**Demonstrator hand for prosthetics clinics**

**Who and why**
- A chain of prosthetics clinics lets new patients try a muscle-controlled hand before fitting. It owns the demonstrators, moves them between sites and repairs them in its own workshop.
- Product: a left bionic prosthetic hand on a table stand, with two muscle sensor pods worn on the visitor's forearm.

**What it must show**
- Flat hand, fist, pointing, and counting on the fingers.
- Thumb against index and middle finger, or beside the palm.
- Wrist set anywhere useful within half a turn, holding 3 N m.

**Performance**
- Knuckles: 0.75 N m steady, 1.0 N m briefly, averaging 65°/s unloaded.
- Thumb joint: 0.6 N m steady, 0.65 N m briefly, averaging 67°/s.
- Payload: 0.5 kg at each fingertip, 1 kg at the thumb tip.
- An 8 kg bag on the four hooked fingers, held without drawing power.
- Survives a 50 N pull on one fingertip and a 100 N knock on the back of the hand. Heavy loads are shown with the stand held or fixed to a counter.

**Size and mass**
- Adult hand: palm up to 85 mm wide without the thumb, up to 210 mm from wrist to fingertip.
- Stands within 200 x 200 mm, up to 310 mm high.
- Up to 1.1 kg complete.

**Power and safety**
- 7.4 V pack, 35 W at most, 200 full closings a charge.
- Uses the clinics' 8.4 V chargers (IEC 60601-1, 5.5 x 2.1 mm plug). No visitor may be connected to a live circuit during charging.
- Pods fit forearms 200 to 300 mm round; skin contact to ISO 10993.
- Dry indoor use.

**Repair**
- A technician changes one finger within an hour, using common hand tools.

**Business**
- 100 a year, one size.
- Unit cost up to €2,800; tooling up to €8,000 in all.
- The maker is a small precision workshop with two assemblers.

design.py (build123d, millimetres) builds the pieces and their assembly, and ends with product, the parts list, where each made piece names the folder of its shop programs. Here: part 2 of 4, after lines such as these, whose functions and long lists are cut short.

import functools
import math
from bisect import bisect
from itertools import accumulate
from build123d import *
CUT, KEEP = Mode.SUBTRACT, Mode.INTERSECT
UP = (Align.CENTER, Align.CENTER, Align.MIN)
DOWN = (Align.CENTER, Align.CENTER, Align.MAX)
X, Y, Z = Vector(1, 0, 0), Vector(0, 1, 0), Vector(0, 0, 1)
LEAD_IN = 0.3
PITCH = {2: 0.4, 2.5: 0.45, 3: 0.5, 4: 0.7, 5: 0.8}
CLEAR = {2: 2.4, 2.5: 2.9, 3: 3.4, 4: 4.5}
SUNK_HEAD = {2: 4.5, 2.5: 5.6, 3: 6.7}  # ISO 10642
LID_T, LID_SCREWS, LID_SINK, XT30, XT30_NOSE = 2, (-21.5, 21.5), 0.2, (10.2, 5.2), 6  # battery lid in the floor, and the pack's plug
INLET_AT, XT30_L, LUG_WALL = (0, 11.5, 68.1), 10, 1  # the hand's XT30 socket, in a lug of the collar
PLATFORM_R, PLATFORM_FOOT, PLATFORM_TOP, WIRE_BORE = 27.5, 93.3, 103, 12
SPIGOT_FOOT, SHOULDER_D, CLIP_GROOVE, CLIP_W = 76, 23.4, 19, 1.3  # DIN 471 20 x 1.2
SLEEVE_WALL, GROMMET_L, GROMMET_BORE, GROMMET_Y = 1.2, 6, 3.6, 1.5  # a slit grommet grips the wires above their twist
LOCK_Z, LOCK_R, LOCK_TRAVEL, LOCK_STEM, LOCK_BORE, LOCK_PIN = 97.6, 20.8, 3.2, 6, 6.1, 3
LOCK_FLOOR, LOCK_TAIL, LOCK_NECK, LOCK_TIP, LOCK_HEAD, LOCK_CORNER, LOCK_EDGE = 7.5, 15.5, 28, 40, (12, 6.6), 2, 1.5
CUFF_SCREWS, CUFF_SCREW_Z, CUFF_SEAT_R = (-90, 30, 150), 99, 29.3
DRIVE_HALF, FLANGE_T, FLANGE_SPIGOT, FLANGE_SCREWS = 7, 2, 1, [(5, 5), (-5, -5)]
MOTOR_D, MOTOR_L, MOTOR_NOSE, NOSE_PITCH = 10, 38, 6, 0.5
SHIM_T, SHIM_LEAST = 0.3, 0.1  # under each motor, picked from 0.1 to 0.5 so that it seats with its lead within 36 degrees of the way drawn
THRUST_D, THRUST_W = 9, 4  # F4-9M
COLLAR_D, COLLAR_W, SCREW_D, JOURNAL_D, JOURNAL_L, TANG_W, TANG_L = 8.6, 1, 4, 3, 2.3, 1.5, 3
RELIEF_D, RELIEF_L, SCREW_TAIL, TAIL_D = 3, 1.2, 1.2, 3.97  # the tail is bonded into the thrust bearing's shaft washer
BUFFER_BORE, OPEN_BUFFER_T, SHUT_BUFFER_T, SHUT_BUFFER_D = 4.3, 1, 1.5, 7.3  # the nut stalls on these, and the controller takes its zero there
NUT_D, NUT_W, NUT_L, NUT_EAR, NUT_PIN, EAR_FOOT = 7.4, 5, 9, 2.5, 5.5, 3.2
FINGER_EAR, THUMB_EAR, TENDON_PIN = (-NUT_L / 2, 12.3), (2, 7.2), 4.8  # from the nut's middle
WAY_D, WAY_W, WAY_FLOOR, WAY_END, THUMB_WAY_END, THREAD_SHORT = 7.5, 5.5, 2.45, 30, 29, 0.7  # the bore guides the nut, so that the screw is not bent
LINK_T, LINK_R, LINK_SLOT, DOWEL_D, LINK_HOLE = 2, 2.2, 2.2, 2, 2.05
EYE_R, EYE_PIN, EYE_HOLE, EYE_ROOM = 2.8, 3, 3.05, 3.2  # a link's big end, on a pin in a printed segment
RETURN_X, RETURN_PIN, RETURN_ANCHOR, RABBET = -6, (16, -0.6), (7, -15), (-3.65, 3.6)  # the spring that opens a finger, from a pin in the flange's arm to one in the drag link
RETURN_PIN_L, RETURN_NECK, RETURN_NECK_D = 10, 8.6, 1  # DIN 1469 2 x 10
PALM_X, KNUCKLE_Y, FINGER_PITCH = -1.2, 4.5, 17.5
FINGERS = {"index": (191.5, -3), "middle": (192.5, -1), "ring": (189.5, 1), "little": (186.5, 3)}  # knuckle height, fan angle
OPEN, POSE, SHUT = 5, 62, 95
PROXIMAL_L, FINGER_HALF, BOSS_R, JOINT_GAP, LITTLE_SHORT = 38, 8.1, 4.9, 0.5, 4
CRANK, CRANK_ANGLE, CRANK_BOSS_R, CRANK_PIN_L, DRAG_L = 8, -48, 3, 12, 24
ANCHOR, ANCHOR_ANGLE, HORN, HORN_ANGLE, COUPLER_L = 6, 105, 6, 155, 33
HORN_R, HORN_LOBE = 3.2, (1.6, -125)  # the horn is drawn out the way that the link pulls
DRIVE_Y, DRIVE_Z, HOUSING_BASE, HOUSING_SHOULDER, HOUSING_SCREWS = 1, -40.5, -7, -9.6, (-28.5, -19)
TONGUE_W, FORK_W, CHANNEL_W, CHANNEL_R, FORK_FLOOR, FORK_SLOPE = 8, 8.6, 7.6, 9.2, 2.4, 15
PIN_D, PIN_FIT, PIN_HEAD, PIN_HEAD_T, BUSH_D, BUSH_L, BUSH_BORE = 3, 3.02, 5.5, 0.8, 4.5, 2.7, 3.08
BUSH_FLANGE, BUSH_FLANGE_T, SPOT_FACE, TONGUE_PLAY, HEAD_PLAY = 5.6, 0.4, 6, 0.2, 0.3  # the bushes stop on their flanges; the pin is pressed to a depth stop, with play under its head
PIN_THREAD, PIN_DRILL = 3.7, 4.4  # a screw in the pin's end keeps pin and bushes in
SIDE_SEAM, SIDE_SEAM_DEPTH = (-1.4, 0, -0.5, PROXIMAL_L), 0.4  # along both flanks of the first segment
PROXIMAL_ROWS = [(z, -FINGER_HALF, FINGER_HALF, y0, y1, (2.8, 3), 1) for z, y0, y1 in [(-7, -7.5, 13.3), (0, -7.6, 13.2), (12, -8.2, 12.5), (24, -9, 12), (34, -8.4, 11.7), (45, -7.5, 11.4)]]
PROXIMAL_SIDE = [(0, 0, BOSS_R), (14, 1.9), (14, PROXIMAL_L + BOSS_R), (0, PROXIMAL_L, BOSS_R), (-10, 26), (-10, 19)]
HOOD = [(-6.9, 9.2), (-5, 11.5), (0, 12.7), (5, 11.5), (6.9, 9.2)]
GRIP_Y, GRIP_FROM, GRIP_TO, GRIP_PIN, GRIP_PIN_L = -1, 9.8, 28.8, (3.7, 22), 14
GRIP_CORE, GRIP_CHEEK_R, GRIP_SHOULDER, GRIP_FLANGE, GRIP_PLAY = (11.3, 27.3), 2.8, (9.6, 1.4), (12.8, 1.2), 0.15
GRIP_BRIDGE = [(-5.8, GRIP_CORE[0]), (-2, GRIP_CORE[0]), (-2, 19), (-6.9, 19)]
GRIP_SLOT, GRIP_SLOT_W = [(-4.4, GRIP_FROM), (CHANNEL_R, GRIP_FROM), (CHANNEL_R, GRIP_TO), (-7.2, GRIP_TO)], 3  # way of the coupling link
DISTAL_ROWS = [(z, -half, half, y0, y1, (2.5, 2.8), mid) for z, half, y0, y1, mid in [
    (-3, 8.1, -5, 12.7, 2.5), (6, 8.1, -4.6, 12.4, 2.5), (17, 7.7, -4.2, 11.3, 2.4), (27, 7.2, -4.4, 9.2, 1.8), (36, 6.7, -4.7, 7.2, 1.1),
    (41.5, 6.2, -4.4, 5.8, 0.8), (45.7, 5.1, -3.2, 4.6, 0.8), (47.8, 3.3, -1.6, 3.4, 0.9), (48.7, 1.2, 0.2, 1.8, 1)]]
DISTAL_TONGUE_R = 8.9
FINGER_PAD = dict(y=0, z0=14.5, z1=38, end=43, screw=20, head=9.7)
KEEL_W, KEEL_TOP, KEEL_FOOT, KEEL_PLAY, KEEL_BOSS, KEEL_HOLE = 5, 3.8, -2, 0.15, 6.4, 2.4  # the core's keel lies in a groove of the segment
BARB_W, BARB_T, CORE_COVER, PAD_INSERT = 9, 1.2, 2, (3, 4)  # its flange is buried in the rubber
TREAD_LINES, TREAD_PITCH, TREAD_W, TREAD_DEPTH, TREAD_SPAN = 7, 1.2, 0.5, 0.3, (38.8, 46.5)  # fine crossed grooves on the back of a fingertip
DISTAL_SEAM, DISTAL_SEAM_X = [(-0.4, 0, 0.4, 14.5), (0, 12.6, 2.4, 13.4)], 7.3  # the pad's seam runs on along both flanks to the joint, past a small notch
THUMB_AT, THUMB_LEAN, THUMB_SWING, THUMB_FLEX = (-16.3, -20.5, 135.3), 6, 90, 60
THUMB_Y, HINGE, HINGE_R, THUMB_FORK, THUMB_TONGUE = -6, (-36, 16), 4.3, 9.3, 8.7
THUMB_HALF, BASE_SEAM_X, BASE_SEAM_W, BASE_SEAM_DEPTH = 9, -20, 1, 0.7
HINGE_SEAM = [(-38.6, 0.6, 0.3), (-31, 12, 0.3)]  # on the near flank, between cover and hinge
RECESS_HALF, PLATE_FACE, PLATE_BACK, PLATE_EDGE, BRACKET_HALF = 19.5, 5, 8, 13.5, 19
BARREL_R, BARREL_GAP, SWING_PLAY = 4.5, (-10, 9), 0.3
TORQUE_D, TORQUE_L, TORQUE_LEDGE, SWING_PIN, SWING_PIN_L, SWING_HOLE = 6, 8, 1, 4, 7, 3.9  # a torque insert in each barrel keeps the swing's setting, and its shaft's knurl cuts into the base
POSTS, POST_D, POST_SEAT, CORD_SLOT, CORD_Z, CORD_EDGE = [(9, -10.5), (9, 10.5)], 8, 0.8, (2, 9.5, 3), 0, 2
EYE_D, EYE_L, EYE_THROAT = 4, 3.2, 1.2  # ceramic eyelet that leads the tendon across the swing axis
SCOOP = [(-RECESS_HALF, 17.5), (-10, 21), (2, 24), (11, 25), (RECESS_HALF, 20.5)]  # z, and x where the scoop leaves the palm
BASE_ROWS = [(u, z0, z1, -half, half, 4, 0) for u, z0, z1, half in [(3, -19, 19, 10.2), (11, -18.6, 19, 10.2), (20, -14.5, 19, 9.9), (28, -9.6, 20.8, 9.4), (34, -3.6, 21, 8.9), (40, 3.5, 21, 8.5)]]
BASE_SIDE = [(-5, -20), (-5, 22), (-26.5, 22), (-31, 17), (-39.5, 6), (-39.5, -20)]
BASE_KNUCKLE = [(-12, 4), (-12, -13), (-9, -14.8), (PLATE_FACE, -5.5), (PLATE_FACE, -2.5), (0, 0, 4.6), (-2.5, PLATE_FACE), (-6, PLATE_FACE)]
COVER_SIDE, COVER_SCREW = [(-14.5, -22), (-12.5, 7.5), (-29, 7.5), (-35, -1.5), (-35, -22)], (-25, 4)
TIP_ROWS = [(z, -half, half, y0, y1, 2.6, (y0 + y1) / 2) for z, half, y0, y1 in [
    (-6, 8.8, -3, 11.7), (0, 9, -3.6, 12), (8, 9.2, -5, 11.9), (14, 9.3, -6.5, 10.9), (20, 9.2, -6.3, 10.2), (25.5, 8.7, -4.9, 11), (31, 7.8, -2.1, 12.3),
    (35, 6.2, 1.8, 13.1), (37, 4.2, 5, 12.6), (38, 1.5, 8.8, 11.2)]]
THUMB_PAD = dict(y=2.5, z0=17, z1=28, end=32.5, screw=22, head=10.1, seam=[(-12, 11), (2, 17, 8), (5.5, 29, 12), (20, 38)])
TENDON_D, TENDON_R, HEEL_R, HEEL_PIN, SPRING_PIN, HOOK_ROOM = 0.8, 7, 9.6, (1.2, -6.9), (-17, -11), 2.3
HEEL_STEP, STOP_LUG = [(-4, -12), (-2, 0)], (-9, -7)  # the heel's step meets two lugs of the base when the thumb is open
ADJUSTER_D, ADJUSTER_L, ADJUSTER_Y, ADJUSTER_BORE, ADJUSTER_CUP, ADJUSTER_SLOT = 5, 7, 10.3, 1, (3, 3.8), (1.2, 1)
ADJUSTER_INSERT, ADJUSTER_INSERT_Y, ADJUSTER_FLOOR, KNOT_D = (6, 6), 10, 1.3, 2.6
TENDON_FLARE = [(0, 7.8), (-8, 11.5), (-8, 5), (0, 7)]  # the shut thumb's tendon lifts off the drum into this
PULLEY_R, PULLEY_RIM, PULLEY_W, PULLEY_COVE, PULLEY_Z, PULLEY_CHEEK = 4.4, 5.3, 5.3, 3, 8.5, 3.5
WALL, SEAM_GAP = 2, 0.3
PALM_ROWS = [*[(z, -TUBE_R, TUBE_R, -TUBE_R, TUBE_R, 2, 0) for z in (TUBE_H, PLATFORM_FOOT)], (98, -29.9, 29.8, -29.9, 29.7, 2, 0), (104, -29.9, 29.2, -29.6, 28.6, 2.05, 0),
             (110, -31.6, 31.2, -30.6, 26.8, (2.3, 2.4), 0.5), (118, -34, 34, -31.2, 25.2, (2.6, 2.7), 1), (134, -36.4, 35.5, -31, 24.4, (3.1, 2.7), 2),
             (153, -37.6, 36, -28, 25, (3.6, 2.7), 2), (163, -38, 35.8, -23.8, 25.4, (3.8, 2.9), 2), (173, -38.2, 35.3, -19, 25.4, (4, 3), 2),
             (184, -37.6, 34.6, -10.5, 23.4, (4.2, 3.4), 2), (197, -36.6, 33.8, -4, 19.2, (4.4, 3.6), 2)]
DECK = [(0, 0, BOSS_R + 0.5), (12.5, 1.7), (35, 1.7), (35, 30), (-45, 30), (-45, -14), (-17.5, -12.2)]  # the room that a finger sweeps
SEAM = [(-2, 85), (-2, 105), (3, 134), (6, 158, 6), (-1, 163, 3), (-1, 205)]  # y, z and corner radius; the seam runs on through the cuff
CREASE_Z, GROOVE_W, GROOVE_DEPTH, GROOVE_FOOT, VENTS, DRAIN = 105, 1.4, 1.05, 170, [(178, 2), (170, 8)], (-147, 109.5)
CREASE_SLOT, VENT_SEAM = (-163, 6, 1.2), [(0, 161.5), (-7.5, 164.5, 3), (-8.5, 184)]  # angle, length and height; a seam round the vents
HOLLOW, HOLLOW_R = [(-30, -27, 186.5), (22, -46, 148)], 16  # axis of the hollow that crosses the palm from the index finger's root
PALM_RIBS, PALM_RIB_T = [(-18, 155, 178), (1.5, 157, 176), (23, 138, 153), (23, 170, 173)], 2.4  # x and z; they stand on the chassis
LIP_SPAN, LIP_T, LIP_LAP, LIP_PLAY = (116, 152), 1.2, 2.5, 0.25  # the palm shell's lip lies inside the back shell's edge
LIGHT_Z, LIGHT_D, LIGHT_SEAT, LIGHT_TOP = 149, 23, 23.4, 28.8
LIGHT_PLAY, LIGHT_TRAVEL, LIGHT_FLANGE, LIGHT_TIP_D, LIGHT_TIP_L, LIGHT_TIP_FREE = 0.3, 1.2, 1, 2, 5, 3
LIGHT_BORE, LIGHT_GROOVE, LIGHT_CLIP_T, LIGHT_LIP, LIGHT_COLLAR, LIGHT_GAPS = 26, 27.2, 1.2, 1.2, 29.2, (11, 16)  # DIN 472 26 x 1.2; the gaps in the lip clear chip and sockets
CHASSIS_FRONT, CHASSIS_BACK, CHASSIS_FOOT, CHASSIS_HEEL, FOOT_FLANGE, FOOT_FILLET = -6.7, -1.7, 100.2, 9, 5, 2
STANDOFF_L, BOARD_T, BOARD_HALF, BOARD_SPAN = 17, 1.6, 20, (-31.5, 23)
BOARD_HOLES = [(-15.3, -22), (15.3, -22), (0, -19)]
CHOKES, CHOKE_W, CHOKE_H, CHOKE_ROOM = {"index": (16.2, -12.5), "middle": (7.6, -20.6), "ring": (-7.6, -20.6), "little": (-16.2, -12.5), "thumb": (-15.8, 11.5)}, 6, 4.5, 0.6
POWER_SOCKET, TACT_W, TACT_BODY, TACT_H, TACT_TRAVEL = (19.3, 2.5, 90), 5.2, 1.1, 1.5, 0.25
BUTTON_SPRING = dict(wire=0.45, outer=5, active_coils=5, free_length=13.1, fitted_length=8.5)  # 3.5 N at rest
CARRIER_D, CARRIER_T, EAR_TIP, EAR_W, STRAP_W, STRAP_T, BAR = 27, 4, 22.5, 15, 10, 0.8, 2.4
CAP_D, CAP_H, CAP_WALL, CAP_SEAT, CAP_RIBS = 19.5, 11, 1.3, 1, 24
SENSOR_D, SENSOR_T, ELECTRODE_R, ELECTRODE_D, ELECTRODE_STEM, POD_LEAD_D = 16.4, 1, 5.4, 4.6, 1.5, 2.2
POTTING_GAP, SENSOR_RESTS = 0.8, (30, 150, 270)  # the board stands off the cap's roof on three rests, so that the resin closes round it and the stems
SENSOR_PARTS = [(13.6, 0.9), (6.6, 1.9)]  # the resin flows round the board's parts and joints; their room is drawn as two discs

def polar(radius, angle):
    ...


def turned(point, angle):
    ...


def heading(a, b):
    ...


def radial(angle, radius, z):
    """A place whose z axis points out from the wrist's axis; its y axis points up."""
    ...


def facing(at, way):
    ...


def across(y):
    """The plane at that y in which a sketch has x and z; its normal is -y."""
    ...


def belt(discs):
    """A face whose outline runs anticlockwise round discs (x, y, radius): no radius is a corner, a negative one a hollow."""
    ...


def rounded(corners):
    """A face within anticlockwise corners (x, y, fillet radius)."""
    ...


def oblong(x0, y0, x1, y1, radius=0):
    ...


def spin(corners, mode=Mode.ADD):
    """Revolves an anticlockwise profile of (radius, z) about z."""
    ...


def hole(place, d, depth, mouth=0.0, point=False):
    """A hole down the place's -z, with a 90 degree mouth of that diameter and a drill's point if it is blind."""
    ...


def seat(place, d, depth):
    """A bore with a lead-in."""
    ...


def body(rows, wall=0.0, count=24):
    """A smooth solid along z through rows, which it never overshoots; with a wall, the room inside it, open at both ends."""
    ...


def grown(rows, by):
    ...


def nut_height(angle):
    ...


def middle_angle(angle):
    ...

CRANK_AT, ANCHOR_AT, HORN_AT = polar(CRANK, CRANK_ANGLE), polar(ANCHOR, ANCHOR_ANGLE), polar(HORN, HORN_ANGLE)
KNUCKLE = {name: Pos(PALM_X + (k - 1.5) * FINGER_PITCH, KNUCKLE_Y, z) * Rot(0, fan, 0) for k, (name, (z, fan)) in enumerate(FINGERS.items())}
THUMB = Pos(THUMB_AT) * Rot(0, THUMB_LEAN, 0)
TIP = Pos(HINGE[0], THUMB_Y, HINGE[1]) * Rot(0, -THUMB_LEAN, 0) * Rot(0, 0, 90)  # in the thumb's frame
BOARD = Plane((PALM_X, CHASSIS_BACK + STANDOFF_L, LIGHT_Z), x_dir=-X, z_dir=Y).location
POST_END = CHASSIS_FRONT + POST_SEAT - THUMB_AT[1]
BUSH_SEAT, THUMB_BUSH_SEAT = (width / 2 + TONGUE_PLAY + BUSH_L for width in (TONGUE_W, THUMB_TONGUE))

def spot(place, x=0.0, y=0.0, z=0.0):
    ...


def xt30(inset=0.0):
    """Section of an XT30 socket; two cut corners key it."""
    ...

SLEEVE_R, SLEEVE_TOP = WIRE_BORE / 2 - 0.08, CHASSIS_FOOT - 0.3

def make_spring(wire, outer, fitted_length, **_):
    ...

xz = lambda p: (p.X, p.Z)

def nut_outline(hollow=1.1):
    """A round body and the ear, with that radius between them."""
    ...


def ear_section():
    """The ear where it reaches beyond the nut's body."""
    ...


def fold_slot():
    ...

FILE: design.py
def nut_blank(ear):
    """A nut with its thread and its forked ear."""
    with BuildPart(mode=Mode.PRIVATE) as nut:
        Cylinder(NUT_D / 2, NUT_L)
        extrude(Pos(0, 0, ear[0]) * nut_outline(), NUT_L / 2 - ear[0])
        extrude(Pos(0, 0, NUT_L / 2) * ear_section(), ear[1] - NUT_L / 2)
        extrude(oblong(-LINK_SLOT / 2, NUT_PIN - NUT_EAR, LINK_SLOT / 2, 20), 20, both=True, mode=CUT)
        hole(Pos(0, 0, NUT_L / 2), SCREW_D, NUT_L)
    return nut.part


def make_drive_nut():
    with BuildPart() as nut:
        add(nut_blank(FINGER_EAR))
        extrude(fold_slot(), NUT_W, both=True, mode=CUT)
    return nut.part


def make_thumb_nut():
    with BuildPart() as nut:
        add(nut_blank(THUMB_EAR))
        seat(facing((NUT_W / 2, NUT_PIN, TENDON_PIN), X), DOWEL_D, NUT_W)
    return nut.part


def buffer_outline():
    """Open toward the ear and the link."""
    with BuildSketch(mode=Mode.PRIVATE) as outline:
        Circle(SHUT_BUFFER_D / 2)
        Circle(BUFFER_BORE / 2, mode=CUT)
        add([oblong(-5, WAY_FLOOR, 5, 5), oblong(-1.4, 0, 1.4, 5)], mode=CUT)
    return outline.sketch.face()


def make_shut_buffer():
    with BuildPart() as buffer:
        extrude(buffer_outline(), SHUT_BUFFER_T, dir=Z)
    return buffer.part


def waist(length, side):
    """The hollow behind a link's big end."""
    return length - 3, side * (LINK_R + 2.9), -3


DRAG_OUTLINE, DRAG_HOLES = [(0, 0, LINK_R), (*RETURN_PIN, LINK_R), (DRAG_L, 0, EYE_R), waist(DRAG_L, 1)], [(0, 0, DOWEL_D), (*RETURN_PIN, DOWEL_D), (DRAG_L, 0, EYE_HOLE)]
COUPLER_OUTLINE, COUPLER_HOLES = [(0, 0, LINK_R), waist(COUPLER_L, -1), (COUPLER_L, 0, EYE_R), waist(COUPLER_L, 1)], [(0, 0, LINK_HOLE), (COUPLER_L, 0, EYE_HOLE)]


def make_link(outline, holes):
    with BuildPart() as link:
        extrude(belt(outline), LINK_T)
        for x, y, d in holes:
            hole(Pos(x, y, LINK_T), d, LINK_T)
    return link.part


def make_drag_link():
    return make_link(DRAG_OUTLINE, DRAG_HOLES)


def make_coupling_link():
    return make_link(COUPLER_OUTLINE, COUPLER_HOLES)


def return_ends(angle):
    """The middles of the return spring's pins in the flange's arm and in the drag link, as y and z about the knuckle."""
    start = (DRIVE_Y + NUT_PIN, nut_height(angle))
    dy, dz = turned(RETURN_PIN, heading(start, polar(CRANK, CRANK_ANGLE + angle)))
    return (DRIVE_Y + RETURN_ANCHOR[0], DRIVE_Z + RETURN_ANCHOR[1]), (start[0] + dy, start[1] + dz)


# Inside its hooks the spring is 43.1 long open and 54.4 shut: 2.7 to 6.1 N, and 410 to 930 MPa in the hooks, 42% of the wire's strength
RETURN_SPRING = dict(wire=0.5, outer=3.7, active_coils=56, free_length=34, fitted_length=round(math.dist(*return_ends(POSE)) + RETURN_NECK_D, 2))


def make_return_spring():
    return make_spring(**RETURN_SPRING)


def make_tendon_pulley():
    """Its groove takes nearly the whole width, so that a tendon finds the middle again."""
    root, half = PULLEY_R - TENDON_D / 2, PULLEY_W / 2
    with BuildPart() as pulley:
        with BuildSketch(Plane.XZ):
            add(oblong(LINK_HOLE / 2, -half, PULLEY_RIM, half))
            with Locations((root + PULLEY_COVE, 0)):
                Circle(PULLEY_COVE, mode=CUT)
        revolve(axis=Axis.Z)
    return pulley.part


# Fingers
def pin_profile(length, head, thick):
    r = PIN_FIT / 2
    return [(r - 0.2, -length), (r, 0.2 - length), (r, 0), (head / 2, 0), (head / 2, thick - 0.2), (head / 2 - 0.2, thick)]


HEAD_X, THUMB_HEAD_X = BUSH_SEAT + BUSH_FLANGE_T + HEAD_PLAY, THUMB_HALF + HEAD_PLAY
FINGER_PIN, THUMB_PIN = (2 * HEAD_X, PIN_HEAD, PIN_HEAD_T), (THUMB_HEAD_X + THUMB_BUSH_SEAT + BUSH_FLANGE_T + HEAD_PLAY, 2 * HINGE_R, 0.8)


def make_pivot_pin(sizes=FINGER_PIN):
    with BuildPart() as pin:
        spin([(0, -sizes[0]), *pin_profile(*sizes), (0, sizes[2])])
        end = facing((0, 0, -sizes[0]), -Z)
        hole(end, 2, PIN_THREAD)
        hole(end, 2 - PITCH[2], PIN_DRILL, point=True)
    return pin.part


def make_thumb_pin():
    return make_pivot_pin(THUMB_PIN)


BUSH_R = BUSH_D / 2 + 0.03
BUSH_PROFILE = [(BUSH_R - 0.2, -BUSH_L), (BUSH_R, 0.3 - BUSH_L), (BUSH_R, 0), (BUSH_FLANGE / 2, 0), (BUSH_FLANGE / 2, BUSH_FLANGE_T)]


def make_pivot_bush():
    with BuildPart() as bush:
        spin([(BUSH_BORE / 2, -BUSH_L), *BUSH_PROFILE, (BUSH_BORE / 2, BUSH_FLANGE_T)])
    return bush.part


def bush_seats(place, floor, d=BUSH_D):
    """The hole of two bushes along the place's z, and the spot faces of their flanges."""
    hole(place * Pos(0, 0, floor), d, 2 * floor)
    for turn in (0, 180):
        hole(place * Rot(turn, 0, 0) * Pos(0, 0, floor + 4), SPOT_FACE, 4)


@functools.cache
def proximal_form():
    with BuildPart() as form:
        add(body(PROXIMAL_ROWS, count=10))
        extrude(Plane.YZ * belt(PROXIMAL_SIDE), 10, both=True, mode=KEEP)
    return form.part


def hood(more=0.0):
    """The round back of the knuckle, about x; with more, the room that it turns in."""
    points = [Vector(x + math.copysign(more, x) * (x != 0), y + more) for x, y in HOOD]
    ends = [Vector(points[-1].X, 0), Vector(points[0].X, 0)]
    rim = Wire([Edge.make_spline(points), Edge.make_line(points[-1], ends[0]), Edge.make_line(*ends), Edge.make_line(ends[1], points[0])])
    return Solid.revolve(Face(rim), 360, Axis.X).rotate(Axis.X, 180)


def make_first_segment():
    with BuildPart() as segment:
        add(hood())
        extrude(Plane.YZ * belt([(0, 0, BOSS_R - 0.3), (*CRANK_AT, CRANK_BOSS_R), (9, -12.2), (15, -5), (15, 3.5)]), 10, both=True, mode=KEEP)
        add(proximal_form())
        extrude(Plane.YZ * belt([(0, 0, CHANNEL_R), (0, PROXIMAL_L, CHANNEL_R)]), CHANNEL_W / 2, both=True, mode=CUT)
        for z in (0, PROXIMAL_L):  # forks for the tongues
            extrude(Plane.YZ * belt([(0, z, CHANNEL_R), (-12, z, CHANNEL_R)]), FORK_W / 2, both=True, mode=CUT)
        extrude(Plane.YZ * oblong(-15, GRIP_FROM - 0.2, GRIP_Y, GRIP_TO + 0.2), 10, both=True, mode=CUT)  # seat of the grip
        with Locations(facing((0, *CRANK_AT), X)):  # crank bosses, either side of the drag link
            Cylinder(CRANK_BOSS_R - 0.05, FORK_W + 1)
        extrude(Plane.YZ * belt([(*CRANK_AT, EYE_ROOM), (CRANK_AT[0] - 1, -20, EYE_ROOM)]), LINK_T / 2 + 0.2, both=True, mode=CUT)
        for side in (-1, 1):
            extrude(Plane.YZ.offset(side * (FINGER_HALF - SIDE_SEAM_DEPTH)) * oblong(*SIDE_SEAM), side, mode=CUT)
        for z in (0, PROXIMAL_L):
            bush_seats(facing((0, 0, z), X), BUSH_SEAT, BUSH_D + 0.04)  # aluminium wants a lighter press than nylon
        hole(facing((10, *CRANK_AT), X), EYE_PIN, 20)
        hole(facing((10, *GRIP_PIN), X), DOWEL_D, 20)
    return segment.part


def make_grip_core():
    (near, far), (shoulder, deep), (flange, thick) = GRIP_CORE, GRIP_SHOULDER, GRIP_FLANGE
    with BuildPart() as core:
        for side in (belt([(GRIP_Y, near), (GRIP_PIN[0], near + 1, 1), (*GRIP_PIN, GRIP_CHEEK_R), (1, far - 1, 1), (GRIP_Y, far)]), belt(GRIP_BRIDGE)):
            extrude(Plane.YZ * side, CHANNEL_W / 2 - GRIP_PLAY, both=True)
        extrude(across(GRIP_Y) * oblong(-shoulder / 2, near, shoulder / 2, far), deep)
        extrude(across(GRIP_Y - deep) * oblong(-flange / 2, near, flange / 2, far, 1), thick)
        extrude(Plane.YZ * belt(GRIP_SLOT), GRIP_SLOT_W / 2, both=True, mode=CUT)
        hole(facing((5, *GRIP_PIN), X), LINK_HOLE, 10)
    return core.part


def make_finger_grip():
    with BuildPart() as grip:
        add(proximal_form())
        extrude(Plane.YZ * oblong(-15, GRIP_FROM, GRIP_Y, GRIP_TO), 10, both=True, mode=KEEP)
        extrude(Plane.YZ * belt(GRIP_SLOT), GRIP_SLOT_W / 2, both=True, mode=CUT)
        add(make_grip_core(), mode=CUT)
    return grip.part


@functools.cache
def distal_form():
    return body(DISTAL_ROWS)


@functools.cache
def tip_form():
    return body(TIP_ROWS)


def pad_side(pad, more=0.0):
    seam = pad.get("seam", [(-12, pad["z0"] - 4), (pad["y"], pad["z0"]), (pad["y"], pad["z1"]), (20, pad["z1"])])
    return Plane.YZ * Pos(0, -more) * rounded([*seam, (20, 60), (-12, 60)])


def keel_plan(pad, more=0.0):
    """The core's keel, and the boss of its insert, seen from the back; with more, their groove."""
    with BuildSketch(across(pad["y"] + KEEL_TOP), mode=Mode.PRIVATE) as plan:
        add(oblong(-KEEL_W / 2 - more, pad["z0"] + CORE_COVER - more, KEEL_W / 2 + more, pad["end"], 1 + more))
        with Locations((0, pad["screw"])):
            Circle(KEEL_BOSS / 2 + more)
    return plan.sketch


def pad_seat(pad, shift=0.0):
    """Takes the room of the pad and its core out of a segment, and the screw's hole."""
    extrude(Pos(0, 0, shift) * pad_side(pad, 0.1), 12, both=True, mode=CUT)
    extrude(Pos(0, 0, shift) * keel_plan(pad, KEEL_PLAY), KEEL_TOP + 1, dir=-Y, mode=CUT)
    head = facing((0, pad["head"], pad["screw"] + shift), Y)
    hole(head, CLEAR[2], pad["head"] - pad["y"], SUNK_HEAD[2])
    hole(head * Pos(0, 0, 4), SUNK_HEAD[2] + 0.2, 4)


def insert_place(pad):
    return facing((0, pad["y"] + KEEL_TOP, pad["screw"]), Y)


def make_core(pad):
    """The rubber closes round its flange and through the hole in its nose."""
    with BuildPart(mode=Mode.PRIVATE) as core:
        extrude(keel_plan(pad), KEEL_TOP - KEEL_FOOT, dir=-Y)
        extrude(across(pad["y"] + KEEL_FOOT) * oblong(-BARB_W / 2, pad["z0"] + CORE_COVER, BARB_W / 2, pad["end"] - CORE_COVER, 2), BARB_T, dir=Y)
        hole(facing((KEEL_W, pad["y"] + (KEEL_TOP + KEEL_FOOT) / 2 + 0.4, (pad["z1"] + pad["end"]) / 2), X), KEEL_HOLE, 2 * KEEL_W)
        hole(insert_place(pad), PAD_INSERT[0], PAD_INSERT[1] + 0.8)
    return core.part


def make_finger_core():
    return make_core(FINGER_PAD)


def make_thumb_core():
    return make_core(THUMB_PAD)


def make_pad(form, pad, tread=None):
    with BuildPart() as piece:
        add(form)
        extrude(pad_side(pad), 12, both=True, mode=KEEP)
        add(make_core(pad), mode=CUT)
        hole(insert_place(pad), PAD_INSERT[0] + 1, PAD_INSERT[1] + 1)
        if tread:
            add(tread, mode=CUT)
    return piece.part


def make_finger_pad():
    with BuildPart(mode=Mode.PRIVATE) as tread:
        with BuildSketch(across(DISTAL_ROWS[-1][3])):
            with Locations((0, sum(TREAD_SPAN) / 2)):
                with GridLocations(TREAD_PITCH, 0, TREAD_LINES, 1):
                    Rectangle(TREAD_W, TREAD_SPAN[1] - TREAD_SPAN[0])
                with GridLocations(0, TREAD_PITCH, 1, TREAD_LINES - 2):
                    Rectangle(TREAD_LINES * TREAD_PITCH + TREAD_W, TREAD_W)
        extrude(amount=-8)
        add(distal_form().moved(Pos(0, -TREAD_DEPTH, 0)), mode=CUT)
    return make_pad(distal_form(), FINGER_PAD, tread.part)


def make_thumb_pad():
    return make_pad(tip_form(), THUMB_PAD)


def make_outer_segment(short=0):
    lobe = [a + b for a, b in zip(HORN_AT, polar(*HORN_LOBE))]
    with BuildPart() as segment:
        with BuildSketch(Plane.YZ):  # the tongue, with its horn for the coupling link
            add(belt([(*HORN_AT, HORN_R), (*lobe, HORN_R), polar(12, -60), (12, 0), (9, 9), (-3, 9)]))
            Circle(DISTAL_TONGUE_R, mode=KEEP)
        extrude(amount=TONGUE_W / 2, both=True)
        shoulder = Plane.XY.rotated((-middle_angle(OPEN), 0, 0)).offset(BOSS_R + JOINT_GAP)
        add(distal_form().moved(Pos(0, 0, -short)).split(shoulder))
        fan = [(HORN_AT[0] + y, HORN_AT[1] + z, EYE_ROOM) for y, z in [(0, 0), polar(12, -170), polar(12, -98)]]
        extrude(Plane.YZ * belt(fan), LINK_T / 2 + 0.2, both=True, mode=CUT)
        pad_seat(FINGER_PAD, -short)
        for side in (-1, 1):
            for line in DISTAL_SEAM:
                extrude(Plane.YZ.offset(side * DISTAL_SEAM_X) * Pos(0, -short) * oblong(*line), 2 * side, mode=CUT)
        hole(facing((5, 0, 0), X), PIN_D, 10)
        hole(facing((5, *HORN_AT), X), EYE_PIN, 10)
    return segment.part


def make_little_outer_segment():
    return make_outer_segment(LITTLE_SHORT)


# Thumb
BARREL_SIDE = [(0, 0, BARREL_R), (BARREL_R, PLATE_FACE), (-BARREL_R, PLATE_FACE)]
POST_HEAD = (5.3, 2.7)  # counterbore for ISO 4762 M2.5
TORQUE_SEATS = [facing((0, 0, z + side * TORQUE_LEDGE), Z * side) for z, side in zip(BARREL_GAP, (-1, 1))]  # the ledges that the inserts stop on


def make_thumb_bracket():
    with BuildPart() as bracket:
        extrude(across(PLATE_BACK) * oblong(-BARREL_R, -BRACKET_HALF, PLATE_EDGE, BRACKET_HALF), PLATE_BACK - PLATE_FACE)
        for z0, z1 in ((-BRACKET_HALF, BARREL_GAP[0]), (BARREL_GAP[1], BRACKET_HALF)):
            extrude(Pos(0, 0, z0) * belt(BARREL_SIDE), z1 - z0)
        with Locations(*(facing((x, PLATE_BACK, z), Y) for x, z in POSTS)):
            Cylinder(POST_D / 2, POST_END - PLATE_BACK, align=UP)
        hole(Pos(0, 0, BRACKET_HALF), CLEAR[SWING_PIN], 2 * BRACKET_HALF)
        for ledge in TORQUE_SEATS:
            depth = BRACKET_HALF - abs(ledge.position.Z)
            seat(ledge * Pos(0, 0, depth), TORQUE_D, depth)
        for x, z in POSTS:
            hole(facing((x, PLATE_FACE, z), -Y), *POST_HEAD)
            hole(facing((x, PLATE_FACE, z), -Y), CLEAR[2.5], 12)
        x0, x1, wide = CORD_SLOT
        extrude(across(PLATE_BACK) * belt([(x0, CORD_Z, wide / 2), (x1, CORD_Z, wide / 2)]), 4, mode=CUT)
        back = bracket.faces().filter_by(lambda face: abs(face.center().Y - PLATE_BACK) < 0.01 and face.inner_wires())[0]
        fillet(back.inner_wires().sort_by_distance((x0, PLATE_BACK, CORD_Z))[0].edges(), CORD_EDGE)  # the tendon runs over this edge
    return bracket.part


HEEL_AT = xz(spot(TIP, 0, *HEEL_PIN))
THUMB_SPRING = dict(wire=0.5, outer=4, active_coils=34, free_length=23.5, fitted_length=round(math.dist(HEEL_AT, SPRING_PIN) + DOWEL_D, 2))  # inside its hooks; 2.4 N open, 5.2 N shut
COVER_Y = THUMB_Y - THUMB_FORK / 2
TENDON_IN = (-30, THUMB_Y, 20.2)  # where the tendon leaves the base for the tip
SWING_HOLES = [(ledge * Pos(0, 0, -TORQUE_LEDGE - SWING_PLAY), SWING_PIN_L - TORQUE_LEDGE) for ledge in TORQUE_SEATS]  # place and depth
SPRING_HOLE = (facing((SPRING_PIN[0], THUMB_Y, SPRING_PIN[1]), -Y), 7.5)


@functools.cache
def base_form():
    """The thumb's base before it is parted into body and cover."""
    with BuildPart() as form:
        add(body(BASE_ROWS, count=12).moved(Plane((0, THUMB_Y, 0), x_dir=Z, z_dir=-X).location))
        extrude(Plane.XZ * belt(BASE_SIDE), 30, both=True, mode=KEEP)
        bevel = [Pos(0, 0, z) * belt([(x - 6, -21), (5, -21), (5, -5.5 + x / 2)]) for z, x in ((-21, -12), (21, -6))]
        loft(bevel, ruled=True, mode=CUT)  # the face toward the barrels
        extrude(Pos(0, 0, BARREL_GAP[0] + SWING_PLAY) * belt(BASE_KNUCKLE), BARREL_GAP[1] - BARREL_GAP[0] - 2 * SWING_PLAY)
        add(body(grown(TIP_ROWS[1:6], 0.5), count=8).moved(TIP * Rot(THUMB_FLEX, 0, 0)), mode=CUT)  # hollow that the shut tip lies in
        with Locations(facing((HINGE[0], THUMB_Y, HINGE[1]), Y)):
            Cylinder(HINGE_R, 2 * THUMB_HALF)
    return form.part

def make_thumb_base():
    with BuildPart() as base:
        add(base_form())
        extrude(across(COVER_Y) * belt(COVER_SIDE), 10, mode=CUT)
        with BuildSketch(across(THUMB_Y)):  # room for the tongue, the spring and the tendon
            add(belt([(*HINGE, HEEL_R + 0.5), (*SPRING_PIN, 3), (-11, 4, 2.5), (-22, 13.5, 3)]))
            with Locations(COVER_SCREW):
                Circle(2.6, mode=CUT)
        extrude(amount=THUMB_FORK / 2, both=True, mode=CUT)
        with Locations(facing((SPRING_PIN[0], THUMB_Y + HOOK_ROOM, SPRING_PIN[1]), Y)):
            Cylinder(3.2, THUMB_FORK / 2 - HOOK_ROOM + 0.5, align=UP)
        with BuildSketch(mode=Mode.PRIVATE) as lug:  # stop lugs, either side of the spring
            add(belt([*HEEL_STEP, STOP_LUG]))
            Circle(TENDON_R + 1.1, mode=CUT)
            Circle(HEEL_R + 1.5, mode=KEEP)
        for side in (-1, 1):
            extrude(TIP * (Plane.YZ.offset(side * (HOOK_ROOM + 0.1)) * lug.sketch), THUMB_FORK / 2 - HOOK_ROOM - 0.1, dir=Y * side)
        for side, line in ((1, oblong(BASE_SEAM_X - BASE_SEAM_W, -25, BASE_SEAM_X, 25)), (-1, belt(HINGE_SEAM))):  # a seam across each flank
            with BuildPart(mode=Mode.PRIVATE) as seam:
                extrude(across(THUMB_Y + side) * line, -15 * side)
                add(base_form().moved(Pos(0, -side * BASE_SEAM_DEPTH, 0)), mode=CUT)
            add(seam.part, mode=CUT)
        hole(facing((6, 0, CORD_Z), X), EYE_D + 0.2, 6 + EYE_L / 2)
        extrude(Pos(0, 0, CORD_Z - 1) * belt([(1, -1.4), (7, -11), (9, 0), (7, 7), (1, 1.4)]), 2, mode=CUT)  # fan in which the tendon swings
        start, end = Vector(0, 0, CORD_Z), Vector(TENDON_IN)
        hole(facing(start, start - end), 1.8, (end - start).length)
        bush_seats(facing((HINGE[0], THUMB_Y, HINGE[1]), Y), THUMB_BUSH_SEAT)
        for place, depth in SWING_HOLES:
            hole(place, SWING_HOLE, depth, point=True)
        hole(facing((COVER_SCREW[0], COVER_Y, COVER_SCREW[1]), -Y), 1.7, 9)
        hole(SPRING_HOLE[0], DOWEL_D, SPRING_HOLE[1])
    return base.part


COVER_SEAT = COVER_Y - 2.6


def make_thumb_cover():
    with BuildPart() as cover:
        add(base_form())
        extrude(across(COVER_Y) * Face(belt(COVER_SIDE).outer_wire().offset_2d(-SEAM_GAP, Kind.INTERSECTION)), 10, dir=-Y, mode=KEEP)
        hole(facing((COVER_SCREW[0], COVER_SEAT - 4, COVER_SCREW[1]), -Y), 5.4, 4)
        hole(facing((COVER_SCREW[0], COVER_SEAT, COVER_SCREW[1]), -Y), 2.5, 3)
        hole(facing((SPRING_PIN[0], COVER_Y, SPRING_PIN[1]), Y), DOWEL_D + 0.2, 2.2)
    return cover.part


def make_thumb_tip():
    with BuildPart() as tip:
        add(tip_form())
        extrude(Plane.YZ * belt([(0, 0, -HINGE_R - 0.4), (5, -3.6), (14, -2), (16, 45), (-10, 45), (-10, 11), (-3, 5)]), 12, both=True, mode=KEEP)
        with BuildSketch(Plane.YZ):  # tongue: a drum for the tendon and a heel for the spring
            Circle(HEEL_R)
            add(belt([(-12, -12), *HEEL_STEP, (0, 12), (-12, 12)]), mode=CUT)
            Circle(TENDON_R + 0.8)
        extrude(amount=THUMB_TONGUE / 2, both=True)
        with BuildSketch(Plane.YZ):  # tendon groove
            Circle(TENDON_R + 1)
            Circle(TENDON_R - TENDON_D / 2, mode=CUT)
            add(oblong(-10, -2, 3, 10), mode=KEEP)
        extrude(amount=0.8, both=True, mode=CUT)
        hole(facing((0, 13, TENDON_R), Y), 1.6, 13)
        extrude(Plane.YZ * belt(TENDON_FLARE), 0.8, both=True, mode=CUT)
        hole(facing((0, 13, TENDON_R), Y), ADJUSTER_INSERT[0] + 0.6, 13 - ADJUSTER_INSERT_Y)
        hole(facing((0, ADJUSTER_INSERT_Y, TENDON_R), Y), *ADJUSTER_INSERT)  # the tendon pulls the insert onto this bore's shoulder
        hole(facing((0, 13, TENDON_R), Y), ADJUSTER_D + 0.3, 13 - ADJUSTER_FLOOR)
        extrude(Plane.YZ * belt([(*HEEL_PIN, 2.6), (-12, -6, 1), (-12, -16), (4, -16)]), HOOK_ROOM, both=True, mode=CUT)  # fork for the spring's hook
        pad_seat(THUMB_PAD)
        hole(facing((6, 0, 0), X), PIN_D, 12)
        hole(facing((6, *HEEL_PIN), X), DOWEL_D, 12)
    return tip.part


ADJUSTER_PROFILE = [(ADJUSTER_D / 2 - 0.5, -ADJUSTER_L), (ADJUSTER_D / 2, 0.5 - ADJUSTER_L), (ADJUSTER_D / 2, -LEAD_IN), (ADJUSTER_D / 2 - LEAD_IN, 0)]


def make_tendon_screw():
    """The edges of its bore are polished round."""
    with BuildPart() as screw:
        spin([(0, -ADJUSTER_L), *ADJUSTER_PROFILE, (0, 0)])
        hole(Location(), *ADJUSTER_CUP, point=True)
        hole(facing((0, 0, -ADJUSTER_L), -Z), ADJUSTER_BORE, ADJUSTER_L, ADJUSTER_BORE + 2 * LEAD_IN)
        Box(ADJUSTER_SLOT[0], ADJUSTER_D + 1, ADJUSTER_SLOT[1], align=DOWN, mode=CUT)
    return screw.part


def make_thumb_spring():
    return make_spring(**THUMB_SPRING)


# Shells
def recess(more=0.0):
    """The thumb's room in the palm; with more, that room and the wall round it."""
    half, edge, floor = RECESS_HALF + more, PLATE_EDGE + 0.5 + more, PLATE_BACK + 0.1 + more
    with BuildPart() as room:
        rows = [Pos(0, 0, z + math.copysign(more, z) * (abs(z) == RECESS_HALF)) * belt([(edge - 3, -18), (edge + 1.65 * (x + more - edge), -18), (edge, PLATE_FACE + more / 3), (edge - 3, PLATE_FACE + more / 3)]) for z, x in SCOOP]
        loft(rows)
        extrude(oblong(-5.5 - more, -18, edge + 0.05, floor), half, both=True)
        extrude(Plane.YZ.offset(-5.5) * belt([(-18, -half), (5.4 + more, -half), (11.4 + more, half), (-18, half)]), -30)
    return room.part.moved(THUMB)


def finger_rooms(drop=0.0):
    """What the four fingers sweep above the palm; with a drop, that room and the wall under it."""
    return [Solid.extrude(Plane.YZ.offset(-reach - drop / 2) * belt(DECK), X * (reach + drop + (20 if name == "little" else 9.3))).moved(place * Pos(0, 0, -drop))
            for (name, place), reach in zip(KNUCKLE.items(), (20, 9.3, 9.3, 9.3))]


def palm_hollow(more=0.0):
    start, end = map(Vector, HOLLOW)
    return Solid.make_cylinder(HOLLOW_R + more, (end - start).length, Plane(start, x_dir=(end - start).cross(Z), z_dir=end - start))


@functools.cache
def palm_form():
    """Both shells as one hollow body."""
    seat_top = PLATFORM_TOP + 0.2
    with BuildPart() as room:
        add(body(PALM_ROWS, WALL))
        split(bisect_by=Plane.XY.offset(seat_top))
        add(finger_rooms(WALL), mode=CUT)
        add(recess(WALL - 0.3), mode=CUT)
        add(palm_hollow(WALL), mode=CUT)
    with BuildPart() as form:
        add(body(PALM_ROWS))
        split(bisect_by=Plane.XY.offset(PLATFORM_FOOT))
        add(finger_rooms(), mode=CUT)
        add(recess(), mode=CUT)
        add(palm_hollow(), mode=CUT)
        add(room.part, mode=CUT)
        with Locations((0, 0, seat_top)):
            Cylinder(PLATFORM_R + 0.1, 12, align=DOWN, mode=CUT)  # seat on the wrist platform
        for place in KNUCKLE.values():
            add(hood(0.5).split(Plane.XZ.offset(1.5), Keep.BOTTOM).moved(place), mode=CUT)
            extrude(place * (Plane.YZ * oblong(HOUSING_BASE - 0.4, -14, 5, 0)), TONGUE_W / 2 + 0.4, both=True, mode=CUT)
            extrude(place * (Plane.YZ * oblong(HOUSING_BASE - 0.4, -14, 5, HOUSING_SHOULDER + 0.2)), DRIVE_HALF + 0.3, both=True, mode=CUT)
        for angle in CUFF_SCREWS:
            hole(radial(angle, CUFF_SEAT_R + 1, CUFF_SCREW_Z), CLEAR[2], 4, SUNK_HEAD[2] + 2)
    return form.part


def behind_seam(shift):
    return Plane.YZ * Pos(shift, 0) * rounded([(45, SEAM[0][1]), (45, SEAM[-1][1]), *SEAM[::-1]])


def seam_band(front, back, outer, inner):
    """A strip along the seam on both flanks, between two shifts from it and two depths under the skin."""
    with BuildPart(mode=Mode.PRIVATE) as band:
        extrude(behind_seam(front), 50, both=True)
        extrude(behind_seam(back), 50, both=True, mode=CUT)
        extrude(Plane.YZ * oblong(-20, LIP_SPAN[0], 20, LIP_SPAN[1]), 50, both=True, mode=KEEP)
        add(body(PALM_ROWS, outer), mode=KEEP)
        add(body(PALM_ROWS, inner), mode=CUT)
    return band.part


def make_palm_shell():
    with BuildPart() as shell:
        add(palm_form())
        extrude(behind_seam(-SEAM_GAP / 2), 50, both=True, mode=CUT)
        add(seam_band(-LIP_LAP - 1, -SEAM_GAP, WALL / 2, WALL + LIP_T))
        add(seam_band(-LIP_LAP, LIP_LAP, WALL + LIP_PLAY, WALL + LIP_PLAY + LIP_T))
        with BuildPart(mode=Mode.PRIVATE) as ribs:
            for x, z0, z1 in PALM_RIBS:
                extrude(across(CHASSIS_FRONT) * oblong(x - PALM_RIB_T / 2, z0, x + PALM_RIB_T / 2, z1), 30)
            add(body(PALM_ROWS, 0.75 * WALL), mode=KEEP)
            add([*finger_rooms(WALL / 2), recess(WALL / 2), palm_hollow(WALL / 2)], mode=CUT)
        add(ribs.part)
        for x, z in POSTS:  # bosses that the thumb bracket holds against the chassis
            boss = THUMB * facing((x, PLATE_BACK + 0.1, z), -Y)
            with Locations(boss):
                Cylinder(POST_D / 2 + 1.6, CHASSIS_FRONT - THUMB_AT[1] - PLATE_BACK - 0.1, align=DOWN)
            hole(boss, POST_D + 0.3, 8)
        extrude(THUMB * (across(PLATE_BACK) * oblong(5, -4.5, 20, 3, 1.5)), -3, mode=CUT)  # way of the tendon
        with BuildPart(mode=Mode.PRIVATE) as lines:  # grooves between the fingers, and the crease above the cuff
            for k in (-1, 0, 1):
                extrude(across(-2) * belt([(PALM_X + k * FINGER_PITCH, z, GROOVE_W / 2) for z in (GROOVE_FOOT, 200)]), 30)
            extrude(Pos(0, 0, CREASE_Z - 0.3) * oblong(-40, -40, 40, 5), 0.6)
            rim = [Plane.YZ.offset(-25) * Pos(shift, shift) * rounded([(0, VENT_SEAM[-1][1]), *VENT_SEAM[::-1]]) for shift in (0, 0.45)]
            extrude(rim[0] - rim[1], 20, dir=-X)
            add(body(PALM_ROWS, GROOVE_DEPTH) - palm_hollow(GROOVE_DEPTH), mode=CUT)
        add(lines.part, mode=CUT)
        for z, high in VENTS:
            extrude(Plane.YZ.offset(-33) * oblong(-4.6, z - high / 2, 0, z + high / 2, 0.8), -8, mode=CUT)
        hole(radial(DRAIN[0], 36, DRAIN[1]), 3.4, 8)
        angle, long, high = CREASE_SLOT
        extrude(radial(angle, 25, CREASE_Z) * oblong(-long / 2, -high / 2, long / 2, high / 2, 0.5), 8, mode=CUT)
    return shell.part


BACK_SCREW_SEAT, LIGHT_CLIP = 21.2, -LIGHT_FLANGE - LIGHT_TRAVEL - LIGHT_CLIP_T
WEB_RIB, WEB_RIB_T = [(-6, -13), (22, -8), (22, 5), (-6, 5)], 2  # under each web between two fingers


def make_back_shell():
    light = facing((PALM_X, LIGHT_SEAT, LIGHT_Z), Y)
    bosses = [BOARD * Pos(x, y, BOARD_T) for x, y in BOARD_HOLES[:2]]
    with BuildPart() as shell:
        add(palm_form())
        with BuildPart(mode=Mode.PRIVATE) as inside:  # seat of the light button, bosses on the board, and ribs
            with Locations(light * Pos(0, 0, LIGHT_CLIP - LIGHT_LIP)):
                Cylinder(LIGHT_COLLAR / 2, 10, align=UP)
            with Locations(*bosses):
                Cone(2.6, 4.6, 10, align=UP)
            knuckles = list(FINGERS.values())
            for k, (a, b) in enumerate(zip(knuckles, knuckles[1:]), -1):
                web = Pos(PALM_X + k * FINGER_PITCH, KNUCKLE_Y, (a[0] + b[0]) / 2) * Rot(0, (a[1] + b[1]) / 2, 0)
                extrude(web * (Plane.YZ * belt(WEB_RIB)), WEB_RIB_T / 2, both=True)
            add(finger_rooms(WALL / 2), mode=CUT)
            add(body(PALM_ROWS, WALL / 2), mode=KEEP)
        add(inside.part)
        for place in KNUCKLE.values():  # way past the return spring and its pin
            extrude(place * (Plane.YZ * oblong(-6, -16, 10, -1)), RETURN_X - RETURN_SPRING["outer"] / 2 - 0.4, mode=CUT)
        extrude(behind_seam(SEAM_GAP / 2), 50, both=True, mode=KEEP)
        hole(light * Pos(0, 0, 8), LIGHT_D + 0.5, 9)
        with Locations(light):
            Cylinder(LIGHT_BORE / 2, 6, align=DOWN, mode=CUT)
        with Locations(light * Pos(0, 0, LIGHT_CLIP)):
            Cylinder(LIGHT_GROOVE / 2, LIGHT_CLIP_T + 0.2, align=UP, mode=CUT)
        for x, z in ((LIGHT_GAPS[0] / 2, LIGHT_COLLAR / 2 + 0.5), (LIGHT_COLLAR / 2 + 0.5, LIGHT_GAPS[1] / 2)):
            extrude(across(LIGHT_SEAT + LIGHT_CLIP + 1) * Pos(PALM_X, LIGHT_Z) * oblong(-x, -z, x, z), 3, mode=CUT)
        half = CHOKE_W / 2 + CHOKE_ROOM
        for x, y in CHOKES.values():  # room over the chokes
            extrude(BOARD * Pos(x, y, BOARD_T) * oblong(-half, -half, half, half, 1.5), CHOKE_H + CHOKE_ROOM, mode=CUT)
        with BuildPart(mode=Mode.PRIVATE) as crease:  # it runs on faintly round the back
            extrude(Pos(0, 0, CREASE_Z - 0.3) * oblong(-40, -5, 40, 40), 0.6)
            add(body(PALM_ROWS, SIDE_SEAM_DEPTH), mode=CUT)
        add(crease.part, mode=CUT)
        for boss in bosses:
            hole(boss * Pos(0, 0, 12), CLEAR[2], 13)
            hole(boss * Pos(0, 0, 12), 4.4, boss.position.Y + 12 - BACK_SCREW_SEAT)
        wide, high = LOCK_HEAD
        extrude(radial(90, 24, LOCK_Z) * rounded([(-wide / 2 - 0.3, -8), (wide / 2 + 0.3, -8), (wide / 2 + 0.3, high / 2 + 0.3, 2.3), (-wide / 2 - 0.3, high / 2 + 0.3, 2.3)]), 10, mode=CUT)
    return shell.part


def make_light_button():
    r, rim, top = LIGHT_D / 2, LIGHT_BORE / 2 - 0.25, LIGHT_TOP - LIGHT_SEAT
    board = BOARD.position.Y + BOARD_T - LIGHT_SEAT
    foot, roof = board + TACT_H + LIGHT_PLAY + LIGHT_TIP_FREE, board + TACT_BODY + BUTTON_SPRING["fitted_length"]
    with BuildPart() as button:
        spin([(0, foot), (1.9, foot), (1.9, roof), (3, roof), (r - 1.4, roof - 0.5, 0.8), (r - 1.4, -LIGHT_FLANGE), (rim, -LIGHT_FLANGE), (rim, 0), (r, 0), (r, top - 0.8, 2.2), (r / 2, top, 30), (0, top)])
        hole(facing((0, 0, foot), -Z), LIGHT_TIP_D + 0.1, LIGHT_TIP_L - LIGHT_TIP_FREE)
    return button.part


def make_button_spring():
    return make_spring(**BUTTON_SPRING)


def make_main_board():
    with BuildPart() as board:
        extrude(oblong(-BOARD_HALF, BOARD_SPAN[0], BOARD_HALF, BOARD_SPAN[1], 1), BOARD_T)
        for x, y in BOARD_HOLES:
            hole(Pos(x, y, BOARD_T), 2.2, BOARD_T)
    return board.part


# Sensor pods
ELECTRODES = [polar(ELECTRODE_R, angle) for angle in (90, 210, 330)]
CAP_FOOT = CARRIER_T - CAP_SEAT
SENSOR_Z = CAP_FOOT + CAP_H - CAP_WALL - POTTING_GAP
BAR_T, POD_LEAD_Z, WIRE_PADS_Y, STEM_HOLE = 2, 5.4, -5.7, ELECTRODE_STEM + 1
BAR_X = EAR_TIP - BAR / 2


def make_pod_carrier():
    with BuildPart() as carrier:
        extrude(Pos(0, 0, STRAP_T) * oblong(-EAR_TIP, -EAR_W / 2, EAR_TIP, EAR_W / 2, 2), BAR_T)
        spin([(0, 0), (CARRIER_D / 2, 0, 0.6), (CARRIER_D / 2, CARRIER_T, 1), (0, CARRIER_T)])
        for side in (0, 180):
            extrude(Rot(0, 0, side) * oblong(CARRIER_D / 2 + 1.5, -STRAP_W / 2 - 0.7, EAR_TIP - BAR, STRAP_W / 2 + 0.7, 0.6), CARRIER_T, mode=CUT)
        seat(Pos(0, 0, CARRIER_T), CAP_D + 0.3, CAP_SEAT)
    return carrier.part


def make_pod_cap():
    r = CAP_D / 2
    with BuildPart() as cap:
        spin([(r - CAP_WALL, 0), (r, 0), (r, CAP_H, 0.8), (0, CAP_H), (0, CAP_H - CAP_WALL), (r - CAP_WALL, CAP_H - CAP_WALL)])
        with BuildSketch(Plane.XY.offset(4)):
            with PolarLocations(r + 0.35, CAP_RIBS):
                Circle(0.7)
        extrude(amount=CAP_H, mode=CUT)
        for angle in SENSOR_RESTS:
            extrude(Pos(0, 0, CAP_H - CAP_WALL) * Rot(0, 0, angle) * oblong(SENSOR_D / 2 - 0.6, -0.8, r - CAP_WALL + 0.3, 0.8), -POTTING_GAP)
        for x, y in ELECTRODES:
            hole(Pos(x, y, CAP_H), STEM_HOLE, CAP_WALL)
        extrude(Plane.XZ * belt([(0, -2, POD_LEAD_D / 2 + 0.1), (0, POD_LEAD_Z - CAP_FOOT, POD_LEAD_D / 2 + 0.1)]), -12, mode=CUT)  # notch for the lead
    return cap.part


ELECTRODE_L = CAP_WALL + POTTING_GAP + SENSOR_T + 0.7
ELECTRODE_PROFILE = [(ELECTRODE_STEM / 2 - 0.2, -ELECTRODE_L), (ELECTRODE_STEM / 2, 0.2 - ELECTRODE_L), (ELECTRODE_STEM / 2, 0), (ELECTRODE_D / 2, 0), (ELECTRODE_D / 2, 0.5), (ELECTRODE_D / 2 - 0.5, 1)]


def make_electrode():
    with BuildPart() as electrode:
        spin([(0, -ELECTRODE_L), *ELECTRODE_PROFILE, (0, 1)])
    return electrode.part


def make_sensor_board():
    with BuildPart() as board:
        Cylinder(SENSOR_D / 2, SENSOR_T, align=UP)
        for x, y in ELECTRODES:
            hole(Pos(x, y, SENSOR_T), ELECTRODE_STEM + 0.1, SENSOR_T)
    return board.part


def make_pod_potting():
    """Poured into the upturned cap to its rim: it seals the stems, both faces of the board and the lead.."""
    with BuildPart() as resin:
        Cylinder(CAP_D / 2 - CAP_WALL, CAP_H, align=UP)
        add([make_pod_cap(), make_sensor_board().moved(Pos(0, 0, SENSOR_Z - CAP_FOOT - SENSOR_T))], mode=CUT)
        for x, y in ELECTRODES:
            hole(Pos(x, y, CAP_H), ELECTRODE_STEM, ELECTRODE_L)
        for d, high in SENSOR_PARTS:
            hole(Pos(0, 0, SENSOR_Z - CAP_FOOT - SENSOR_T), d, high)
        hole(facing((0, CAP_D / 2, POD_LEAD_Z - CAP_FOOT), Y), POD_LEAD_D, CAP_D / 2)
    return resin.part


# Bought parts
HEADS = {"ISO4762": {2: (3.8, 2), 2.5: (4.5, 2.5)}, "ISO7380": {2.5: (4.7, 1.4), 4: (7.6, 2.2)}, "ISO7045": {2: (4, 1.6)}, "TAPPING": {2.2: (4.2, 1.8)}, "LOW": {2: (4, 0.5)}}
KEY = {2: 1.3, 2.2: 1.3, 2.5: 1.5, 3: 2, 4: 2.5}


def make_screw(kind, d, length):
    r, tip = d / 2, d / 10
    if kind == "ISO10642":
        high, head = 0, [(r, r - SUNK_HEAD[d] / 2), (SUNK_HEAD[d] / 2, 0)]
    else:
        wide, high = HEADS[kind][d]
        head = [(r, 0), (wide / 2, 0), *([(wide / 2, high, 0.2)] if kind in ("ISO4762", "LOW") else [(wide / 2, high * 0.45, high * 0.3), (wide / 4, high)])]
    with BuildPart() as screw:
        spin([(0, -length), (r - tip, -length), (r, tip - length), *head, (0, high)])
        with BuildSketch(Plane.XY.offset(high)):
            RegularPolygon(KEY[d] / 2, 6, major_radius=False)
        extrude(amount=-0.4 * d, mode=CUT)
    return screw.part


def make_dowel(d, length):
    with BuildPart() as dowel:
        Cylinder(d / 2, length, align=UP)
        chamfer(dowel.edges().filter_by(GeomType.CIRCLE), d / 10)
    return dowel.part


def make_grooved_pin(d, length, blind=False):
    """DIN 1472, or DIN 1474 for a blind hole; the ridges beside its three grooves are drawn as a cone."""
    r, half, end = d / 2, length / 2, length - 0.2
    ridge = [(r + 0.05, half - 1), (r, half), (r, end)] if blind else [(r, half), (r + 0.04, end)]
    with BuildPart() as pin:
        spin([(0, 0), (r - 0.2, 0), (r, 0.2), *ridge, (r - 0.2, length), (0, length)])
    return pin.part


def make_return_pin():
    """DIN 1469: its neck takes the spring's hook."""
    r, neck, thin, length = DOWEL_D / 2, RETURN_NECK, RETURN_NECK_D / 2, RETURN_PIN_L
    with BuildPart() as pin:
        spin([(0, 0), (r - 0.2, 0), (r, 0.2), (r + 0.04, length / 3), (r, length / 2), (r, neck - 0.5), (thin, neck - 0.4), (thin, neck + 0.4), (r, neck + 0.5), (r, length - 0.2), (r - 0.2, length), (0, length)])
    return pin.part


def make_torque_insert():
    """The knurled case, which holds the friction clips; the knurl is drawn plain."""
    r = TORQUE_D / 2 + 0.02
    with BuildPart() as case:
        spin([(SWING_PIN / 2 + 0.02, 0), (r - 0.3, 0), (r, 0.3), (r, TORQUE_L), (0, TORQUE_L), (0, TORQUE_L - 1), (SWING_PIN / 2 + 0.02, TORQUE_L - 1)])
    return case.part


def make_torque_shaft():
    r = SWING_PIN / 2
    with BuildPart() as shaft:
        spin([(0, -SWING_PIN_L), (r - 0.3, -SWING_PIN_L), (r, 0.3 - SWING_PIN_L), (r, TORQUE_L - 1), (0, TORQUE_L - 1)])
    return shaft.part


def make_grommet():
    """Slit, so that it goes on after the plugs."""
    r = SLEEVE_R - SLEEVE_WALL + 0.1
    with BuildPart() as grommet:
        spin([(0, -GROMMET_L), (r - 0.5, -GROMMET_L), (r, 0.5 - GROMMET_L), (r, 0), (0, 0)])
        hole(Pos(0, GROMMET_Y, 0), GROMMET_BORE, GROMMET_L)
        extrude(oblong(-0.1, GROMMET_Y, 0.1, r + 1), -GROMMET_L, mode=CUT)
    return grommet.part


def make_tendon_eye():
    half, mouth = EYE_L / 2, EYE_D / 2 - 0.6
    with BuildPart() as eye:
        with BuildSketch(Plane.XZ):
            with BuildLine():
                Polyline((mouth, -half), (EYE_D / 2, -half), (EYE_D / 2, half), (mouth, half))
                ThreePointArc((mouth, half), (EYE_THROAT / 2, 0), (mouth, -half))
            make_face()
        revolve(axis=Axis.Z)
    return eye.part


def make_ring(bore, outside, z0, z1, corner=0):
    with BuildPart() as ring:
        spin([(bore / 2, z0, corner), (outside / 2, z0, corner), (outside / 2, z1, corner), (bore / 2, z1, corner)])
    return ring.part


def make_circlip():
    with BuildPart() as clip:
        with BuildSketch():
            with Locations((0, -0.6)):
                Circle(11.5)
            with Locations((-2.7, 11), (2.7, 11)):
                Circle(2.2)
                Circle(1, mode=CUT)
            Circle(CLIP_GROOVE / 2, mode=CUT)
            with Locations((0, 11)):
                Rectangle(1, 6, mode=CUT)
        extrude(amount=1.2)
    return clip.part


def make_button_circlip():
    with BuildPart() as clip:
        with BuildSketch():
            Circle(LIGHT_GROOVE / 2)
            with Locations((0, -0.6)):
                Circle(11.4, mode=CUT)
            with Locations((-4.6, -9.9), (4.6, -9.9)):
                Circle(2)
                Circle(1, mode=CUT)
            with Locations((0, -12)):
                Rectangle(5.3, 6, mode=CUT)
        extrude(amount=LIGHT_CLIP_T)
    return clip.part


def make_tendon_knot():
    """Drawn as a bead that lies in the screw's cup."""
    r, floor = KNOT_D / 2, -ADJUSTER_CUP[1] - 0.3 * ADJUSTER_CUP[0]
    with BuildPart() as knot:
        spin([(0, floor), (r, floor + 0.6 * r, 0.8), (r, floor + 3, 1), (0, floor + 3)])
    return knot.part


def make_thrust_race():
    """The shaft washer of the thrust bearing, with the balls under it."""
    with BuildPart() as race:
        spin([(SCREW_D / 2, 2.8), (THRUST_D / 2 - 0.1, 2.8), (THRUST_D / 2 - 0.1, THRUST_W), (SCREW_D / 2, THRUST_W)])
        spin([(SCREW_D / 2 + 0.2, 1.7), (THRUST_D / 2 - 0.2, 1.7), (THRUST_D / 2 - 0.2, 2.3), (SCREW_D / 2 + 0.2, 2.3)])
        with PolarLocations(3.25, 6):
            with Locations((0, 0, 2.05)):
                Cylinder(0.7, 1.7)
    return race.part


NOSE_L, SHAFT_D, MOTOR_FACE = 3, 3, -FLANGE_T - SHIM_T


def make_gear_motor():
    """Gearhead, motor and encoder behind the face at z = 0."""
    r, joints = MOTOR_D / 2, (-33, -13)
    with BuildPart() as motor:
        spin([(0, -MOTOR_L), (r - 0.5, -MOTOR_L), (r, 0.5 - MOTOR_L), *[p for z in joints for p in ((r, z - 0.3), (r - 0.3, z), (r, z + 0.3))], (r, 0), (MOTOR_NOSE / 2, 0), (MOTOR_NOSE / 2, NOSE_L), (0, NOSE_L)])
        hole(Pos(0, 0, NOSE_L), SHAFT_D + 0.04, 9)
    return motor.part


def make_gear_motor_shaft():
    root = SHIM_LEAST + FLANGE_T + SCREW_TAIL - 0.2
    with BuildPart() as shaft:
        spin([(0, NOSE_L - 9), (SHAFT_D / 2, NOSE_L - 9), (SHAFT_D / 2, root + TANG_L), (0, root + TANG_L)])
        for side in (0, 180):  # two flats make the tang
            extrude(Pos(0, 0, root) * Rot(0, 0, side) * oblong(TANG_W / 2 - 0.02, -2, 2, 2), TANG_L, mode=CUT)
    return shaft.part


def make_standoff():
    with BuildPart() as standoff:
        with BuildSketch():
            RegularPolygon(2, 6, major_radius=False, rotation=30)
        extrude(amount=STANDOFF_L)
        Cylinder(1, 3, align=DOWN)
        hole(Pos(0, 0, STANDOFF_L), 2, 6)
    return standoff.part


def make_block(wide, deep, high, radius=0.0):
    with BuildPart() as block:
        extrude(oblong(-wide / 2, -deep / 2, wide / 2, deep / 2, radius), high)
    return block.part


def make_xt30_socket():
    with BuildPart(mode=Mode.PRIVATE) as socket:
        extrude(xt30(), -XT30_L)
        extrude(xt30(0.7), -XT30_NOSE, mode=CUT)
    return socket.part
